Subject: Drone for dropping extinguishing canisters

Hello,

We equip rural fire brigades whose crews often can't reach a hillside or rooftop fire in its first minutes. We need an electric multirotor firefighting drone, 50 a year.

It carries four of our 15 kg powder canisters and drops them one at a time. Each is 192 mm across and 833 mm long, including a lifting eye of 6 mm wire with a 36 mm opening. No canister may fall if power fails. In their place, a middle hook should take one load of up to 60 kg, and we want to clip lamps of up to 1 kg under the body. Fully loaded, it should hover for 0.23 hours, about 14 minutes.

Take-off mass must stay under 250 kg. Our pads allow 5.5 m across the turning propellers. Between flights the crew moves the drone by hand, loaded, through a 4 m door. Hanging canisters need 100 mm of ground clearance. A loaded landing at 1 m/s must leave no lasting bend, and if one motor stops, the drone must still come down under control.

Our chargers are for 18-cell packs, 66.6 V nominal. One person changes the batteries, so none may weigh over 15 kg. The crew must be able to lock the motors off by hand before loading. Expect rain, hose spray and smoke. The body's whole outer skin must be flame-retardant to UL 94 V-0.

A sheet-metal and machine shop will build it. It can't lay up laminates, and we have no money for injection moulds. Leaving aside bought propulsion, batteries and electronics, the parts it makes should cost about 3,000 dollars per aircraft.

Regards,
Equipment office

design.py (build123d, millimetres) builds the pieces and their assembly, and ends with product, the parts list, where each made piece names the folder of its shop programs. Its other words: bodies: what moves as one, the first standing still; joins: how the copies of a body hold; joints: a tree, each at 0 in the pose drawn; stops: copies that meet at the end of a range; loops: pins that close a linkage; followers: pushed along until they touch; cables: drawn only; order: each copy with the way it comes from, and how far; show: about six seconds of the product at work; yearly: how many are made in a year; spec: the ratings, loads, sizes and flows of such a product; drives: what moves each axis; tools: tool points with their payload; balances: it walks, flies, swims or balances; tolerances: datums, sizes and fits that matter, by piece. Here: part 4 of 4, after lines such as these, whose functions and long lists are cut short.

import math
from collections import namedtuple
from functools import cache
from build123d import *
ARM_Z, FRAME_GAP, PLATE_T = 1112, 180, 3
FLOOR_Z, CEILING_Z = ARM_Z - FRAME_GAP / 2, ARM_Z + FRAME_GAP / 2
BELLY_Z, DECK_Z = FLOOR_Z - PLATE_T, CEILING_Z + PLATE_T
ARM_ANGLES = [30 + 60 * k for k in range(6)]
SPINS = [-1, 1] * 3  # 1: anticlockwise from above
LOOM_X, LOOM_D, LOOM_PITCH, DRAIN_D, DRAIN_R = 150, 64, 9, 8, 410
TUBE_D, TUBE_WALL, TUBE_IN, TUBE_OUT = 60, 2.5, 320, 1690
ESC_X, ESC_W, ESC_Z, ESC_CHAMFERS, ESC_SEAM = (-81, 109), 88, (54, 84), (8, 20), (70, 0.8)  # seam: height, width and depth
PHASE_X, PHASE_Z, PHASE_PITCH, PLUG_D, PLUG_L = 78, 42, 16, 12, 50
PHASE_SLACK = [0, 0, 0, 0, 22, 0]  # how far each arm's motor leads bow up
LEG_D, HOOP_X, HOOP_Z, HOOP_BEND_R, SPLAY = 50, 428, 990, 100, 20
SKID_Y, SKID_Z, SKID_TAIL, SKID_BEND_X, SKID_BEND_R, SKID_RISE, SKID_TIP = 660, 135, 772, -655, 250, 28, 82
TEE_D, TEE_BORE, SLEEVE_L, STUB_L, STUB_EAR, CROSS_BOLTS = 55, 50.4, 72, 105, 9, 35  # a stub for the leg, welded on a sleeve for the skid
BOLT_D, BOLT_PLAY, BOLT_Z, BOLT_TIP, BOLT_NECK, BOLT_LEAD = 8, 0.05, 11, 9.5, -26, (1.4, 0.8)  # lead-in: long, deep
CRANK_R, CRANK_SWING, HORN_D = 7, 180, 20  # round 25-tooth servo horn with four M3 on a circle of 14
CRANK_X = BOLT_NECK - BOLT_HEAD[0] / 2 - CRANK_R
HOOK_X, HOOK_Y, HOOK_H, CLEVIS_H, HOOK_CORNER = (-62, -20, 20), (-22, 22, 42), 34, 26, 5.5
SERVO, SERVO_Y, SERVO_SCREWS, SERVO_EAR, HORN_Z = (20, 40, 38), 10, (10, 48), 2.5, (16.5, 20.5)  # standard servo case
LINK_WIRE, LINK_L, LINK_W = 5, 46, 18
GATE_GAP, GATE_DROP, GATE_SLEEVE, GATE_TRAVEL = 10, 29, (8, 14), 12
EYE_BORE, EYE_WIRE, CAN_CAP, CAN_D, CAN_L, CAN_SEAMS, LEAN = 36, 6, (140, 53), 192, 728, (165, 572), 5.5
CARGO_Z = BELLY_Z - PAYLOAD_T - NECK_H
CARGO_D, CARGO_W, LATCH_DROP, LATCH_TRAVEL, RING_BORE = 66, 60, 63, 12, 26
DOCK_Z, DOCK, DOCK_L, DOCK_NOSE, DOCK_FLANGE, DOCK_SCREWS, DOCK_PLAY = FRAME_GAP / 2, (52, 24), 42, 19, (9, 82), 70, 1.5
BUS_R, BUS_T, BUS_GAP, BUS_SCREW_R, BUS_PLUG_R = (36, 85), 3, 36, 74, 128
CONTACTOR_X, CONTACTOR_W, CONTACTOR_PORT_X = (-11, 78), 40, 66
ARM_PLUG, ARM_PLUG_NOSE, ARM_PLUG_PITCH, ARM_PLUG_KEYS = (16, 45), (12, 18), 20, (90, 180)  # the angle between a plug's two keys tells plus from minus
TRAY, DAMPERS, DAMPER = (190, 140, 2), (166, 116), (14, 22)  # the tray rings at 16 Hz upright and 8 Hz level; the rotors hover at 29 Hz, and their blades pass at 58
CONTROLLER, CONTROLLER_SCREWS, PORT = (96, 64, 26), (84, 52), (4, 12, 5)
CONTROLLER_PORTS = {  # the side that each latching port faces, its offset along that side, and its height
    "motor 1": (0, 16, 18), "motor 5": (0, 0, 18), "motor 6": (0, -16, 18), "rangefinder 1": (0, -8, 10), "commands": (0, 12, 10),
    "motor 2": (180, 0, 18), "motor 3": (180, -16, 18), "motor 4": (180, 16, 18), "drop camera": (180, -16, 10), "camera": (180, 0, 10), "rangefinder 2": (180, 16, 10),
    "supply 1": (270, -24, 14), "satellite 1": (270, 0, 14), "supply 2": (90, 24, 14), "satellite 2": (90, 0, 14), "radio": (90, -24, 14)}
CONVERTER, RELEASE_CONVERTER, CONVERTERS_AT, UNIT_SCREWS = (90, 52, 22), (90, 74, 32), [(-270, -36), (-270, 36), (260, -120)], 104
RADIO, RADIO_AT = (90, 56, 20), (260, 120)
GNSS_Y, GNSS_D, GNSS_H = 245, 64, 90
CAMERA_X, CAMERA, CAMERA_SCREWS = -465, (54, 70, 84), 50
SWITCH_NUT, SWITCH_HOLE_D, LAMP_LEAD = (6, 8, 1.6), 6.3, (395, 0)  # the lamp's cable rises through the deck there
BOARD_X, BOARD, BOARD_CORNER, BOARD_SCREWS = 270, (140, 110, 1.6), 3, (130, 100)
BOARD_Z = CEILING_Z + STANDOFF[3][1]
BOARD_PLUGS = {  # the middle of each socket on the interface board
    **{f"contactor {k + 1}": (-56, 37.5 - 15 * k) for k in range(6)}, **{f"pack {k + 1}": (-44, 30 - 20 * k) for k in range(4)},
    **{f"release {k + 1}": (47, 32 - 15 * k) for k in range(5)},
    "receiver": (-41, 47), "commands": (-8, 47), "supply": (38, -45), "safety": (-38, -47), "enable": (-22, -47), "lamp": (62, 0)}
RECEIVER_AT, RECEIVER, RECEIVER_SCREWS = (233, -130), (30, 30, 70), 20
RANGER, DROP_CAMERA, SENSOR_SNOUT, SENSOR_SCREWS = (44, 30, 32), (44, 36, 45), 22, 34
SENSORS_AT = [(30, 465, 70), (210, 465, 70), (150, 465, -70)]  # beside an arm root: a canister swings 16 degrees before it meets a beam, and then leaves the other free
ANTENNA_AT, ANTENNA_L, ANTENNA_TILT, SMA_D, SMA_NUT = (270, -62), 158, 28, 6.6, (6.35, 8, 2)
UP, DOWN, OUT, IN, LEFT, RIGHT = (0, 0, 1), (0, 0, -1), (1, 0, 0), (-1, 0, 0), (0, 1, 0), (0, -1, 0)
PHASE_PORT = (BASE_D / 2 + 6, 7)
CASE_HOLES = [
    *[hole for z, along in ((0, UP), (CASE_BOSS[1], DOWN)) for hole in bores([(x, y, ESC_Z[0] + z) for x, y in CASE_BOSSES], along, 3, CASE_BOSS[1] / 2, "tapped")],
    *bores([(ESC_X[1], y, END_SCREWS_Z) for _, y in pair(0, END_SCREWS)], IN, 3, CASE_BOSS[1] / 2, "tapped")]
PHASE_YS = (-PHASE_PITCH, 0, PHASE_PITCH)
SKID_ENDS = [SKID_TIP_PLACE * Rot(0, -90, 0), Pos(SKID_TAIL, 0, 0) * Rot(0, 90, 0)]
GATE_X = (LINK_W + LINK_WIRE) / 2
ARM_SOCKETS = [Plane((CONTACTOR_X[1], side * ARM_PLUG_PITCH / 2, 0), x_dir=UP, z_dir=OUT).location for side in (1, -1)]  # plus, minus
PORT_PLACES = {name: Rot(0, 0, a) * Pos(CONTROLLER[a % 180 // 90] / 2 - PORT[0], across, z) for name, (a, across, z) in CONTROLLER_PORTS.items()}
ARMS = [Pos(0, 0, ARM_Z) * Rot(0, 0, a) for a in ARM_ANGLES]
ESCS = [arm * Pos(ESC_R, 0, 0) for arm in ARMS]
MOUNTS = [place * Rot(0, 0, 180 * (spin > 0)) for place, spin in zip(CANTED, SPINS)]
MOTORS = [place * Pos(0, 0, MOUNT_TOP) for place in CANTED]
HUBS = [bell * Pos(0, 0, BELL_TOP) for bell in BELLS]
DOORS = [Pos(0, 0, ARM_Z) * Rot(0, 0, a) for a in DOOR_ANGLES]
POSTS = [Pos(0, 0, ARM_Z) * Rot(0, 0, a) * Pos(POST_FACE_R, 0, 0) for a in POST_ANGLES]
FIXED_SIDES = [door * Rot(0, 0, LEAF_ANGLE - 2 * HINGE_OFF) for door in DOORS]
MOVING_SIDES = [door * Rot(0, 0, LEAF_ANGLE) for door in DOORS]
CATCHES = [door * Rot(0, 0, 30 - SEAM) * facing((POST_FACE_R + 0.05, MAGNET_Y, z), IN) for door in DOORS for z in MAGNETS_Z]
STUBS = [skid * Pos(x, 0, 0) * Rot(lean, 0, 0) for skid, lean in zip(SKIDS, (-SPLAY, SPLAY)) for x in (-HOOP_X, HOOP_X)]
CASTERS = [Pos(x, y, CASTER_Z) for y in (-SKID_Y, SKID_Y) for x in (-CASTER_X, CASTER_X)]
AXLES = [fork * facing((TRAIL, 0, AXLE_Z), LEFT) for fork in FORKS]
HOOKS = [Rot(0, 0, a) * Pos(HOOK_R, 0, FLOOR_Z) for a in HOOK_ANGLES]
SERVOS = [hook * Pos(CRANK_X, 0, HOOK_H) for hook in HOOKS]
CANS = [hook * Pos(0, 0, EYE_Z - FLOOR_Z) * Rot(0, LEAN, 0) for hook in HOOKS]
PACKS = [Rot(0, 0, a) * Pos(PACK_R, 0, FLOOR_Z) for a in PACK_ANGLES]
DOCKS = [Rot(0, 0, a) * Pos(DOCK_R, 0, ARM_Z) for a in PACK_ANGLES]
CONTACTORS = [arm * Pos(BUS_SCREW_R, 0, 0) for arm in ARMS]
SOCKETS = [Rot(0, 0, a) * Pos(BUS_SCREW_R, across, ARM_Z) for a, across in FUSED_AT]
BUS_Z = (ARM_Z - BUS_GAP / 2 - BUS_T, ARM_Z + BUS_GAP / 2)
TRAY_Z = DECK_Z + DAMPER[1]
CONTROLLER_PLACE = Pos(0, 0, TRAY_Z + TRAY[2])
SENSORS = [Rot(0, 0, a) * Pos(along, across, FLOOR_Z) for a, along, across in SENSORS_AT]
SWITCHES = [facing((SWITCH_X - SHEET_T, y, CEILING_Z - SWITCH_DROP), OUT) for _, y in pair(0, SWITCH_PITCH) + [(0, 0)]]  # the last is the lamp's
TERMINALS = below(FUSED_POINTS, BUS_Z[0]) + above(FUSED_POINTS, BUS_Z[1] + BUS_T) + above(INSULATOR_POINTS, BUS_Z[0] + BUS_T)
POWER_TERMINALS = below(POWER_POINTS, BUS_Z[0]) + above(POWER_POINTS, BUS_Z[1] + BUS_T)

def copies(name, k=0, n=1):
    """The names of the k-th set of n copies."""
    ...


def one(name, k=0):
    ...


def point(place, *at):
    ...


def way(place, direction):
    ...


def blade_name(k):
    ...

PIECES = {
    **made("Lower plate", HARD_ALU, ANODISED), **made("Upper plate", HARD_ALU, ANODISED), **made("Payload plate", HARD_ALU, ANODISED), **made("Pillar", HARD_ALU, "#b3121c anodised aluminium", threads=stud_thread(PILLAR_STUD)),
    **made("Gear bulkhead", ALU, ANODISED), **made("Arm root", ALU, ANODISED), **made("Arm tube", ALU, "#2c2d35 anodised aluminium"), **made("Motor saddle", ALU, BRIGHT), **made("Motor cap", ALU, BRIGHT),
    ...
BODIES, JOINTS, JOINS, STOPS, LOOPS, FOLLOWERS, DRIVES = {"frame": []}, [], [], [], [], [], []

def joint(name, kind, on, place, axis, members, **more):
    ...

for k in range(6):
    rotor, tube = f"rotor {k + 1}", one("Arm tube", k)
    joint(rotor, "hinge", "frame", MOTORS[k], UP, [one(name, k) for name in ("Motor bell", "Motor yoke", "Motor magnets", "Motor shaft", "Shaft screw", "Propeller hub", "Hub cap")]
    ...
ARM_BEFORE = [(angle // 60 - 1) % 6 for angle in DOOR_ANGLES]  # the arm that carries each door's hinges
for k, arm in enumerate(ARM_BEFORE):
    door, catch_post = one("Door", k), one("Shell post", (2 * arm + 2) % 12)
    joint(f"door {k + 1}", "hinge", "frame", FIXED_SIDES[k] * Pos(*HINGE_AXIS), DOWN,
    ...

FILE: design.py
BOLT_STROKE = CRANK_R * (1 - math.cos(math.radians(CRANK_SWING)))
DROP = 60
for k in range(4):
    release, n = f"release {k + 1}", k + 1
    joint(release, "hinge", "frame", SERVOS[k], UP, [one("Servo crank", k), one("Crank pin", k)], range=[0, CRANK_SWING])
    joint(f"bolt {n}", "slide", "frame", HOOKS[k] * Pos(0, 0, BOLT_Z), IN, [one("Release bolt", k)], range=[0, BOLT_STROKE])
    joint(f"drop {n}", "slide", "frame", HOOKS[k], DOWN, [one(name, k) for name in ("Hanger", "Quick link", "Link gate")], range=[0, DROP], comes_out=True)
    FOLLOWERS.append({"joint": f"drop {n}", "between": [one("Hanger", k), one("Release bolt", k)], "toward": 1})
    joint(f"swing {n}", "ball", f"drop {n}", CANS[k], UP, [one(name, k) for name in ("Canister eye", "Canister cap", "Canister")], slack=True)
    LOOPS.append({"between": [f"bolt {n}", release], "type": "slot", "at": point(HOOKS[k], CRANK_X + CRANK_R, 0, BOLT_Z + 2), "axis": UP, "along": way(HOOKS[k], LEFT)})
    DRIVES.append({"joint": release, "by": [one("Servo case", k), one("Servo crank", k)], "rated": 3.5, "peak": 7.8, "speed": 300, "brake": False})
    joint(f"swivel {n}", "hinge", "frame", CASTERS[k], UP, [one("Caster fork", k), one("Caster axle", k)])
    joint(f"wheel {n}", "hinge", f"swivel {n}", AXLES[k], UP, [one("Caster wheel", k)])
    JOINS += [[one("Hanger", k), one("Quick link", k), "linked"], *[[bush, one("Release body", k), "press"] for bush in copies("Bolt bush", k, 2)],
              [one("Leg stub", k), one("Skid sleeve", k), "weld"],  # TIG fillet weld
              *[[one(name, k), one("Leg hoop", k // 2), "clamp"] for name in ("Hoop saddle", "Hoop cap")],
              *[[nut, one("Battery cradle", k), "press"] for nut in copies("Cradle nut", k, 6) + copies("Cradle nut", 4 + k, 6) + copies("Cradle nut", 12 + k, 4) + copies("Pack lock nut", k, 2)],
              [one("Board standoff", k), "Upper plate-1", "press"]]

joint("cargo latch", "slide", "frame", Pos(0, 0, CARGO_Z - LATCH_DROP), RIGHT, ["Cargo latch-1"], range=[0, LATCH_TRAVEL])
joint("cargo drop", "slide", "frame", Pos(0, 0, CARGO_Z - LATCH_DROP), DOWN, ["Cargo ring-1"], range=[0, DROP], comes_out=True)
FOLLOWERS.append({"joint": "cargo drop", "between": ["Cargo ring-1", "Cargo latch-1"], "toward": 1})
DRIVES.append({"joint": "cargo latch", "by": ["Cargo release-1", "Cargo latch-1"], "rated": 200, "peak": 400, "speed": 60, "brake": True})
JOINS += [["Nose-1", "Shell post-6", "glue"], ["Nose-1", "Shell post-7", "glue"], ["Nose window-1", "Nose-1", "glue"], ["Left cheek-1", "Fairing-4", "glue"],
          ["Right cheek-1", "Fairing-3", "glue"], ["Cover seal-1", "Upper plate-1", "glue"],
          *[[insert, "Upper plate-1", "press"] for insert in copies("Cover standoff", 0, 6) + copies("Unit nut", 0, 12)],
          *[[bush, "Upper plate-1", "snap"] for bush in copies("Loom bush", 0, 2)], ["Cargo bush-1", "Payload plate-1", "snap"], ["Receiver bush-1", "Lower plate-1", "snap"], ["Lamp bush-1", "Upper plate-1", "snap"],
          *[[nut, "Switch panel-1", "press"] for nut in copies("Panel nut", 0, 2)],
          *[[cap, washer, "press"] for kind, count in (("Terminal", len(TERMINALS)), ("Power", len(POWER_TERMINALS)))
            for cap, washer in zip(copies(f"{kind} cap", 0, count), copies(f"{kind} washer", 0, count))]]
JOINS += [[one("Fused plug", k), one("Bus socket", k), "press"] for k in range(len(SOCKETS))]  # sprung contacts and a latch

# Rails
#   66.6 V (75.6 V full), 420 A in hover, 1,300 A briefly, which is 325 A a pack, or 433 A with one pack off: four packs, each behind its own power button
#   and 400 A fuse, through 500 A docks that are bolted between the busbars. These are coated, and capped at their screws.
#   66.6 V to each arm, 70 A in hover, 217 A briefly: from the busbars through a 300 A contactor with a 225 A fuse, two 300 A plugs and two 25 mm2 leads.
#   12 V, 5 A, twice: two converters, each on a fused plug of its own. Either alone feeds the flight controller, and through it cameras, radio, rangefinders and satellite receivers.
#   7.4 V, 40 A: a converter on the rear fused plug feeds the interface board, and each of the five releases (6 A stalled) through an 8 A fuse of its own.
#   5 V, 0.3 A, for the stop circuit: through diodes, both from the flight controller and from the 7.4 V.
# Loads
#   Each motor: three phase leads from its speed controller; that has its two supply leads, and a cable for throttle and CAN telemetry straight from a port of its own on the flight controller.
#   Each contactor: one cable from the interface board, with ON, OFF and the output that tells that its load side is dead. It is open at power-up and keeps its state without a signal, so that no broken wire stops a motor in flight.
#   Each release servo and the cargo release: one cable from the interface board, with 7.4 V, command and position feedback. Each pack: a CAN cable from its dock to that board.
#   Stop receiver: START on the hand-held transmitter, pressed from outside the rotors' ring, closes all six contactors, and its stop button opens them.
#   OFF takes both of its channels, one in each wire, so that no single short stops the motors either. The transmitter is ground equipment
#   Safe lamp: one cable from the interface board, which puts it on the 5 V in series with those outputs of all six contactors.
#   Safety switch: at SAFE two poles hold OFF, which overrules ON, and the third breaks the ON line, for work on the aircraft and for loading. Enable switch: open, it takes the 7.4 V off all releases, which stay shut.
# The looms are tied to the pillars and above their bushes; the ties are left out
CABLES, WORLD, TURN = [], Location(), 22  # the run in which a thin cable turns a corner
REAR, FRONT = 1, -1
SENSOR_RUN_R, SENSOR_RUN_Y, SENSOR_RUN_Z = (300, 220), 12, 70  # a belly sensor's cable passes its cradle's corner over the arm's leads


def cable(d, colour, *stations):
    """Each station is a place, a point in it and the cable's direction there."""
    CABLES.append({"d": d, "finish": f"{colour} rubber", "through": [["frame", point(place, *at), way(place, direction)] for place, at, direction in stations]})


def level_run(start, end, z):
    """A level run between two corners; a short one is only an arch."""
    start, end = Vector(*start[:2], z), Vector(*end[:2], z)
    heading = (end - start).normalized()
    stops = (start + heading * TURN, end - heading * TURN) if (end - start).length > 3 * TURN else ((start + end) / 2,)
    return [(WORLD, tuple(stop), tuple(heading)) for stop in stops]


def lane(loom, column, row):
    """A cable's place in one of the two loom holes."""
    return loom * (LOOM_X + LOOM_PITCH * column), LOOM_PITCH * row


def up_through(at):
    return [(WORLD, (*at, CEILING_Z - PLATE_T), UP), (WORLD, (*at, DECK_Z + 5), UP)]


def to_loom(last, loom, column, row):
    """From a station in the body, over the busbars and up through the deck; each column of the loom has its own level."""
    at = lane(loom, column, row)
    return [last, *level_run(point(last[0], *last[1]), at, CEILING_Z - 35 - 4 * column), *up_through(at)]


def onto_board(plug):
    x, y = BOARD_PLUGS[plug]
    return [(WORLD, (BOARD_X + x, y, BOARD_Z + BOARD[2] + rise), DOWN) for rise in (16, 0)]


def to_board(plug, column, row):
    """From the rear loom hole onto a socket of the interface board."""
    end = onto_board(plug)
    return [*level_run(lane(REAR, column, row), end[0][1], DECK_Z + 56 - 4 * column), *end]


def to_port(name):
    return [(CONTROLLER_PLACE * PORT_PLACES[name], (x, 0, 0), IN) for x in (18, 0)]


def to_controller(name, loom, column, row):
    """From a loom hole, with slack for the tray's mounts, into a port of the flight controller."""
    return [(WORLD, (loom * (TRAY[0] / 2 + 12), LOOM_PITCH * row, TRAY_Z + TRAY[2] + CONTROLLER_PORTS[name][2] + 8), (-loom, 0, 0)), *to_port(name)]


MOTOR_LANES = [(REAR, -2, 2), (FRONT, -2, 1), (FRONT, -2, 2), (FRONT, -2, -2), (REAR, -2, -1), (REAR, -2, -2)]
CONTACTOR_LANES, PACK_LANES = [(1, 2), (0, 2), (-1, 1), (-1, 0), (-1, -2), (1, -2)], [(1, 1), (0, 1), (-1, -1), (0, -1)]
RELEASE_LANES, SWITCH_LANES = [(2, 1), (-1, 2), (0, 0), (1, -1), (1, 0)], [(2, -1), (2, 0)]
for k, (arm, esc, contactor) in enumerate(zip(ARMS, ESCS, CONTACTORS)):
    for colour, socket, y in zip(("red", "black"), ARM_SOCKETS, (4.9, -4.9)):
        cable(9.5, colour, (contactor * socket, (0, 0, ARM_PLUG[1]), UP), (arm, (TUBE_IN - 20, y, -8), OUT), (esc, (-24, y, -8), OUT), (esc, (10, y, 26), UP), (esc, (10, y, ESC_Z[0]), UP))
    cable(4, "grey", (esc, (-4, 0, ESC_Z[0]), DOWN), (esc, (-4, 0, 26), DOWN), (esc, (-22, 0, 8), IN), (arm, (TUBE_IN - 10, 0, 8), IN),
          *to_loom((arm, (TUBE_IN - 42, 0, 32), (-0.2, 0, 1)), *MOTOR_LANES[k]), *to_controller(f"motor {k + 1}", *MOTOR_LANES[k]))
    cable(3, "grey", *to_loom((contactor, (CONTACTOR_PORT_X, 0, BUS_GAP / 2 - PORT[0]), UP), REAR, *CONTACTOR_LANES[k]), *to_board(f"contactor {k + 1}", *CONTACTOR_LANES[k]))
    for y in PHASE_YS:
        cable(7, "black", (esc, (PHASE_X + PLUG_L, y, PHASE_Z), OUT), (esc, (PHASE_X + PLUG_L + 70, y / 2, PHASE_Z + PHASE_SLACK[k]), OUT),
              (MOTORS[k], (-PHASE_PORT[0], y / 2, PHASE_PORT[1]), OUT))
for k, (dock, servo) in enumerate(zip(DOCKS, SERVOS)):
    cable(3, "grey", *to_loom((dock, (10 - DOCK_L, 5 - DOCK[0] / 2, DOCK[1] / 2), UP), REAR, *PACK_LANES[k]), *to_board(f"pack {k + 1}", *PACK_LANES[k]))
    rise = [(servo, (0, 26, z), UP) for z in (SERVO[2] - 10, FRAME_GAP / 2 - HOOK_H + BUS_GAP / 2)]
    cable(4, "orange", rise[0], *(to_loom(rise[1], REAR, *RELEASE_LANES[k]) if k else up_through(lane(REAR, *RELEASE_LANES[k]))), *to_board(f"release {k + 1}", *RELEASE_LANES[k]))
cable(4, "orange", (WORLD, (0, 0, CARGO_Z - 6), UP), *to_loom((WORLD, (0, 0, BUS_Z[1]), UP), REAR, *RELEASE_LANES[4]), *to_board("release 5", *RELEASE_LANES[4]))
for switch, plug, at in zip(SWITCHES, ("safety", "enable"), SWITCH_LANES):
    cable(3, "grey", (switch, (0, 0, -15), DOWN), *to_loom((switch, (0, 0, -150), DOWN), REAR, *at), *to_board(plug, *at))
cable(3, "grey", (SWITCHES[2], (0, 0, -12), DOWN), *up_through(LAMP_LEAD), *level_run(LAMP_LEAD, onto_board("lamp")[0][1], DECK_Z + 48), *onto_board("lamp"))
cable(3, "grey", (WORLD, (*RECEIVER_AT, BELLY_Z - 4), UP), (WORLD, (*RECEIVER_AT, FLOOR_Z + 10), UP), (WORLD, (LOOM_X + 20, -60, ARM_Z), (-0.3, 0.4, 1)),
      *up_through(lane(REAR, 2, -2)), *to_board("receiver", 2, -2))
UNIT_Z, FEED_LANES = DECK_Z + 9, [(FRONT, 1, -1), (FRONT, 1, 1), (REAR, 0, -2)]
for socket, (x, y), (loom, column, row) in zip(SOCKETS, CONVERTERS_AT, FEED_LANES):
    at, inlet = lane(loom, column, row), (x - loom * CONVERTER[0] / 2, y, UNIT_Z)
    cable(5, "red", (socket, (BUS_PLUG_R - BUS_SCREW_R, 0, 0), OUT), (WORLD, (*at, ARM_Z + 35), UP), *up_through(at),
          *level_run(at, inlet, DECK_Z + 28)[:1], (WORLD, inlet, (loom, 0, 0)))
for k, (x, y) in enumerate(CONVERTERS_AT[:2]):
    beside_tray = [(WORLD, (along, math.copysign(TRAY[1] / 2, y), TRAY_Z + 16), OUT) for along in (-TRAY[0] / 2, -CONTROLLER[0] / 2)]
    cable(4, "red", (WORLD, (x + CONVERTER[0] / 2, y + math.copysign(16, y), UNIT_Z), OUT), *beside_tray, *to_port(f"supply {k + 1}"))
    cable(3, "grey", (WORLD, (0, math.copysign(GNSS_Y - 16, y), DECK_Z + 6), (0, -y, 0)), *to_port(f"satellite {k + 1}"))
outlet = (CONVERTERS_AT[2][0] + 30, CONVERTERS_AT[2][1] + 18, DECK_Z + RELEASE_CONVERTER[2])
cable(7, "red", (WORLD, outlet, UP), *level_run(outlet, onto_board("supply")[0][1], DECK_Z + 60), *onto_board("supply"))
cable(5, "grey", *[(place, at, OUT) for place, at, _ in reversed(to_port("commands"))], *[(WORLD, (x, 47, DECK_Z + 66), OUT) for x in (LOOM_X, BOARD_X - 40)], *onto_board("commands"))
cable(4, "grey", (WORLD, (RADIO_AT[0] - RADIO[0] / 2, RADIO_AT[1] + 16, UNIT_Z), IN), (WORLD, (TRAY[0] / 2, 90, TRAY_Z + 16), IN), (WORLD, (50, 76, TRAY_Z + 16), (-1, -0.3, 0)), *to_port("radio"))
cable(3, "black", (WORLD, (*ANTENNA_AT, FLOOR_Z + 8), UP), (WORLD, (LOOM_X + 60, 10, ARM_Z), (-1, 0.5, 1)), *up_through(lane(REAR, 2, 2)),
      (WORLD, (LOOM_X + 24, 50, DECK_Z + 26), LEFT), (WORLD, (RADIO_AT[0] - RADIO[0] / 2, RADIO_AT[1] - 20, UNIT_Z), OUT))
for name, sensor, (angle, _, across), size, at in zip(("rangefinder 1", "rangefinder 2", "drop camera"), SENSORS, SENSORS_AT, (RANGER, RANGER, DROP_CAMERA), ((REAR, -2, 1), (FRONT, -1, -2), (FRONT, -1, 2))):
    past_cradle = [(ARMS[ARM_ANGLES.index(angle)], (r, math.copysign(SENSOR_RUN_Y, across), SENSOR_RUN_Z), IN) for r in SENSOR_RUN_R]
    cable(3, "grey", (sensor, (0, 0, size[2]), UP), (sensor, (-50, 0, FRAME_GAP / 2 + SENSOR_RUN_Z), IN), *past_cradle, *to_loom(past_cradle[1], *at)[2:], *to_controller(name, *at))

cable(4, "grey", *to_loom((WORLD, (CAMERA_X + CAMERA[0] / 2, 0, CEILING_Z - 35), OUT), FRONT, 0, 0), *to_controller("camera", FRONT, 0, 0))


def put(names, direction=None, travel=40, place=WORLD, **more):
    names = [names] if isinstance(names, str) else names
    return {"put": names, **({"from": way(place, direction), "travel": travel} if direction else {}), **more}


def group(name, steps, direction, travel, place=WORLD, **more):
    return [{"group": name, "steps": steps}, put("@" + name, direction, travel, place, **more)]


def through_gate(name, k, rise, *onward):
    """Hooks a ring into the quick link while its gate is screwed back."""
    return put(name, path=[way(HOOKS[k], move) for move in ((0, 0, rise), (4 * GATE_X, 0, 0), *onward)], aside={one("Link gate", k): [0, 0, GATE_TRAVEL]})


def root_steps(k):
    dowels = copies("Root dowel", k, 4)
    return group(f"root {k + 1}", [put(one("Arm root", k)), put(dowels[:2], DOWN, 20), put(dowels[2:] + copies("Key pin", k), UP, 20)], UP, 40)


def release_steps(k):
    body = [put(one("Release body", k)), put(one("Bolt bush", 2 * k), IN, 70, HOOKS[k]), put(one("Bolt bush", 2 * k + 1), OUT, 20, HOOKS[k])]
    sling = [put([one("Quick link", k), one("Link gate", k)]), through_gate(one("Hanger", k), k, LINK_WIRE / 2 - GATE_DROP)]
    servo = [put([one("Servo case", k), one("Servo crank", k)]), put(one("Crank pin", k), DOWN)]
    return [*group(f"release {k + 1}", body, UP, 220), put(copies("Release screw", k, 4), DOWN), *group(f"sling {k + 1}", sling, DOWN, 40),
            put(one("Release bolt", k), path=[way(HOOKS[k], (-75, 0, 0)), [0, 0, 220]]), *group(f"servo {k + 1}", servo, UP, 220), put(copies("Servo screw", k, 4), UP, 220)]


def canister_steps(k):
    return [through_gate([one(name, k) for name in ("Canister eye", "Canister cap", "Canister")], k, LINK_L - GATE_DROP - EYE_WIRE / 2, (0, 0, -50), (80, 0, 0))]


def skid_steps(s):
    ends, outward = (2 * s, 2 * s + 1), (RIGHT, LEFT)[s]
    steps = [put(one("Skid", s))]
    for k, travel in zip(ends, (SKID_TAIL + HOOP_X, SKID_TAIL - HOOP_X)):
        steps += group(f"tee {k + 1}", [put(one("Skid sleeve", k)), put(one("Leg stub", k), UP, 60, STUBS[k])], OUT, travel + SLEEVE_L)
    steps += [put(copies("Caster pad", s, 2), DOWN, 60), put(copies("Cross bolt", 2 + s, 4) + copies("Pad bolt", s, 2), outward, 80),
              put(copies("Cross nut", 2 + s, 4) + copies("Pad nut", s, 2), (LEFT, RIGHT)[s])]
    for k, end in zip(ends, SKID_ENDS):
        steps += [put(one("Skid cap", k), UP, 40, end), put(one("Skid cap screw", 2 * k), RIGHT), put(one("Skid cap screw", 2 * k + 1), LEFT),
                  put([one(f"Caster {part}", k) for part in ("plate", "fork", "axle", "wheel")], DOWN), put(copies("Caster bolt", k, 4), UP, 60),
                  *[put(copies("Caster nut", k, 4)[j::2], path=[[0, 0, -16], [0, side * 80, 0]]) for j, side in enumerate((-1, 1))]]
    return group(f"skid {s + 1}", steps, DOWN, 100, STUBS[2 * s]) + [put(copies("Cross bolt", s, 4), IN, 80), put(copies("Cross nut", s, 4), OUT)]


def hoop_steps(h):
    return [put(copies("Hoop saddle", h, 2), DOWN), put(copies("Pillar", h + 1, 4), UP, 220), put(one("Leg hoop", h), DOWN, 80),
            put(copies("Hoop cap", h, 2), DOWN), put(copies("Hoop bolt", h, 4), DOWN, 80), put(copies("Pylon", h, 2), DOWN)]


def fairing_steps(k):
    steps = [put(one("Fairing", k)), put(copies("Shell post", k, 2), IN, 40, ARMS[k])]
    if k in DOOR_AFTER:
        steps.append(put(copies("Door magnet", DOOR_AFTER.index(k), 3), OUT, 20, POSTS[2 * k]))
    return group(f"fairing {k + 1}", steps, OUT, 120, ARMS[k]) + [put(copies("Post screw", k, 2), DOWN)]


def arm_steps(k):
    esc, mount = ESCS[k], MOUNTS[k]
    motor = [one(name, k) for name in ("Motor base", "Motor stator", "Motor winding", "Motor bell", "Motor yoke", "Motor magnets", "Motor shaft", "Shaft screw")]
    drive = [put(motor + copies("Bearing outer ring", k, 2) + copies("Bearing inner ring", k, 2)), put(one("Motor saddle", k), DOWN, 40, mount), put(copies("Motor screw", k, 4), DOWN, 60, mount)]
    screws = copies("Case screw", k, len(CASE_HOLES))
    case = [put(one("Speed controller", k)), put(screws[:4], DOWN, 60), put(screws[4:8], UP, 40), put(screws[8:], OUT, 20, esc)]
    steps = [put(one("Arm tube", k)), put(one("Tube bush", k), IN, 20, esc), put(one("Grommet", k), UP), *group(f"controller {k + 1}", case, UP, 60), put(one("Controller strap", k), DOWN, 60),
             put(copies("Strap screw", k, 4), DOWN), *group(f"motor {k + 1}", drive, OUT, 90, esc), put(one("Cant screw", k), RIGHT, 30, mount),
             put(one("Motor cap", k), DOWN, 50, mount), put(copies("Mount screw", k, 4), DOWN, 50, mount),
             put([one(f"{colour} phase plug", k) for colour in ("Orange", "Black", "Blue")], OUT, 20, esc)]
    return group(f"arm {k + 1}", steps, OUT, 300, esc) + [
        put([one("Index screw", k), one("Collar screw", 3 * k)], path=[way(esc, (0, -48, 0)), [0, 0, 220]]), put(copies("Collar screw", k, 3)[1:], RIGHT, 40, esc),
        put([one("Bus plug", k), one("Return plug", k)], OUT, 25, esc)]


def cradle_steps(k):
    """The cradle slides inward onto its dock."""
    steps = [put(one("Battery cradle", k)), put(copies("Cradle nut", k, 6), UP, 10), put(copies("Pack lock nut", k, 2), IN, 10, PACKS[k]),
             put(copies("Cradle nut", 4 + k, 6), DOWN, 10), put(copies("Cradle nut", 12 + k, 4), IN, 10, PACKS[k]), put(copies("Cradle screw", 12 + k, 4), OUT, 260, PACKS[k]),
             put(copies("Guide pin", k, 2), OUT, 260, PACKS[k]), put(copies("Guide screw", k, 2), IN, 20, PACKS[k])]
    return group(f"cradle {k + 1}", steps, OUT, 320, PACKS[k]) + [put(copies("Cradle screw", k, 6), DOWN, 15), put(copies("Dock screw", k, 2), OUT, 300, PACKS[k])]


def door_steps(k):
    steps = [put(one("Door", k)), put(one("Vent screen", k), IN, 40, DOORS[k]), put(copies("Door keeper", k, 3), UP, 20, CATCHES[3 * k]), put(one("Hinge strip", k), IN, 20, MOVING_SIDES[k]),
             *[put([one("Fixed leaf", j), one("Moving leaf", j)], OUT, 20, MOVING_SIDES[k]) for j in (2 * k, 2 * k + 1)], put(copies("Door screw", k, 4), OUT, 20, MOVING_SIDES[k])]
    return group(f"door {k + 1}", steps, OUT, 60, DOORS[k]) + [put(copies("Hinge screw", k, 4), OUT, 20, FIXED_SIDES[k])]


def propeller_steps(k):
    washers = copies("Blade washer", k, 4)
    return [put(names, UP, 50, HUBS[k]) for names in (
        one("Propeller hub", k), copies("Hub screw", k, 4), washers[::2], blade_name(2 * k), blade_name(2 * k + 1), washers[1::2], one("Hub cap", k), copies("Blade bolt", k, 2))]


def terminal_steps(kind, screws, first, direction):
    washers, caps = ([one(f"{kind} {name}", first + k) for k in range(len(screws))] for name in ("washer", "cap"))
    return [put(names, direction, 20) for names in (washers, screws, caps)]


def bar_steps(k, direction):
    return terminal_steps("Terminal", copies("Bus screw", k, 3), 3 * k, direction) + terminal_steps("Power", copies("Power screw", k, 10), 10 * k, direction)


def every(steps, count):
    return [step for k in range(count) for step in steps(k)]


DOOR_AFTER = [(arm + 1) % 6 for arm in ARM_BEFORE]  # the arm that carries each door's magnets
BUS_STEPS = [put("Busbar-1"), put(copies("Insulator", 0, 4), DOWN), *terminal_steps("Terminal", copies("Insulator top screw", 0, 4), 6, UP),
             put(copies("Bus socket", 0, 3) + copies("Arm contactor", 0, 6), UP), *[put([one("Pack dock", k)] + copies("Dock contact", k, 2), UP) for k in range(4)],
             *bar_steps(0, DOWN), put("Busbar-2", UP), *bar_steps(1, UP)]
TRAY_STEPS = [put("Avionics tray-1"), put("Flight controller-1", UP), put(copies("Controller screw", 0, 4), DOWN)]
PANEL_STEPS = [put("Switch panel-1"), put(copies("Panel nut", 0, 2), DOWN, 10), put(["Safety switch-1", "Enable switch-1", "Safe lamp-1"], IN), put(copies("Switch nut", 0, 3), OUT)]
DECK_STEPS = [
    put("Upper plate-1"), put(copies("Cover standoff", 0, 6) + copies("Board standoff", 0, 4) + copies("Unit nut", 0, 12), DOWN), put(copies("Damper", 0, 4) + copies("Loom bush", 0, 2) + ["Lamp bush-1"], UP), put(copies("Damper screw", 0, 4), DOWN),
    *group("tray", TRAY_STEPS, UP, 40), put(copies("Damper screw", 1, 4), UP),
    put(copies("Avionics converter", 0, 2) + ["Release converter-1", "Radio-1"] + copies("Satellite antenna", 0, 2), UP), put(copies("Unit screw", 0, 12), UP),
    put("Camera-1", DOWN), *group("switch panel", PANEL_STEPS, DOWN, 40), put(copies("Unit screw", 3, 4), UP), put("Interface board-1", UP), put(copies("Board screw", 0, 4), UP)]
ORDER = [
    put("Lower plate-1"), *every(root_steps, 6), put(copies("Root screw", 0, 24), DOWN),
    put("Gear bulkhead-1", IN, 120), put("Gear bulkhead-2", OUT, 120), put(copies("Bulkhead screw", 0, 4), DOWN),
    put("Payload plate-1", DOWN), put(copies("Pillar", 0, 4), UP, 220), put(copies("Payload nut", 0, 4), DOWN),
    put(["Cargo bush-1", "Receiver bush-1"], UP, 220), *every(release_steps, 4),
    *group("bus", BUS_STEPS, UP, 220), put(copies("Insulator foot screw", 0, 4), DOWN),
    put("Cargo neck-1", DOWN), put(["Cargo release-1", "Cargo latch-1"], DOWN), put(copies("Cargo screw", 0, 2), UP, 220),
    put(["Stop receiver-1", "Radio antenna-1"], DOWN), put(copies("Receiver screw", 0, 2) + ["Antenna nut-1"], UP),
    put(copies("Rangefinder", 0, 2) + ["Drop camera-1"], UP, 220), put(copies("Sensor screw", 0, 6), DOWN),
    *every(hoop_steps, 2), *every(skid_steps, 2), *every(fairing_steps, 6), *every(arm_steps, 6), *every(cradle_steps, 4),
    *group("deck", DECK_STEPS, UP, 120), put(copies("Root screw", 1, 24) + copies("Pillar screw", 0, 12) + copies("Post screw", 1, 12) + copies("Bulkhead screw", 1, 4) + copies("Cradle screw", 1, 24), UP),
    *[put(one("Fused plug", k), path=[way(socket, (40, 0, 0)), [0, 0, 220]]) for k, socket in enumerate(SOCKETS)],  # on their converters' leads, down through the loom holes
    *group("nose", [put("Nose-1"), put("Nose window-1", OUT)], IN, 60), put(["Left cheek-1", "Right cheek-1"], IN, 60),
    *every(lambda k: [put(one("Battery pack", k), OUT, 300, PACKS[k]), put(copies("Pack lock screw", k, 2), OUT, 50, PACKS[k])], 4),
    *every(door_steps, 5), *every(propeller_steps, 6), put(["Cover seal-1"] + copies("Cover spacer", 0, 6), UP, 120), put("Cover-1", UP, 120),
    put(copies("Cover washer", 0, 6), UP, 80), put(copies("Cover screw", 0, 6), UP, 80),
    put("Cargo ring-1", DOWN, 40, aside={"Cargo latch-1": [0, -LATCH_TRAVEL, 0]}), *every(canister_steps, 4)]


def spun(turns):
    return {f"rotor {k + 1}": 360 * turns * spin for k, spin in enumerate(SPINS)}


product = {
    "name": "Six-rotor firefighting drone",
    "yearly": 50,
    "pieces": PIECES,
    "bodies": BODIES,
    "joins": JOINS,
    "joints": JOINTS,
    "stops": STOPS,
    "loops": LOOPS,
    "followers": FOLLOWERS,
    "drives": DRIVES,
    "tools": [{"on": one("Release body", k), "at": point(hook, 0, 0, BOLT_Z), "payload_kg": 15} for k, hook in enumerate(HOOKS)],
    "balances": True,
    "cables": CABLES,
    "order": ORDER,
    "tolerances": {"together": [["Lower plate", "Arm root"], ["Upper plate", "Arm root"]]},  # the dowel holes, with the bare frame screwed up; each root is numbered for its place
    "show": [
        {"move": {**{f"blade {j + 1}": 90 if j % 2 else -90 for j in range(12)}, **{f"swing {k + 1}.lean": side * LEAN for k, side in enumerate((1, -1, -1, 1))}}, "seconds": 1.5},
        {"move": spun(2), "seconds": 2, "steady": True},
        {"move": {**spun(3), "release 1": CRANK_SWING, "release 3": CRANK_SWING}, "seconds": 1, "steady": True},
        {"move": {**spun(4), "release 2": CRANK_SWING, "release 4": CRANK_SWING}, "seconds": 1, "steady": True},
        {"move": {**spun(5), "cargo latch": LATCH_TRAVEL}, "seconds": 1, "steady": True}],
    "spec": {
        "grams": 210000,
        "volts": 66.6, "watts": 28000, "run_hours": 0.23,
        "loads": [*[{"on": one("Motor base", k), "newtons": 706, "way": UP} for k in (0, 4)], {"on": "Release bolt-1", "newtons": 450, "way": DOWN},
                  {"on": "Gear bulkhead-1", "newtons": 5400, "way": DOWN},  # half the aircraft in a landing at 6 g, over its standing weight
                  {"on": "Motor saddle-2", "newtons": 200, "way": OUT}],  # it is turned on its castors by an arm
        "work": [{"drive": "release 1", "by": "motor", "out": "bolt 1", "travel": BOLT_STROKE, "newtons": 310, "rated": 3500}]},  # 450 N on the dry hanger and in the bushes
}
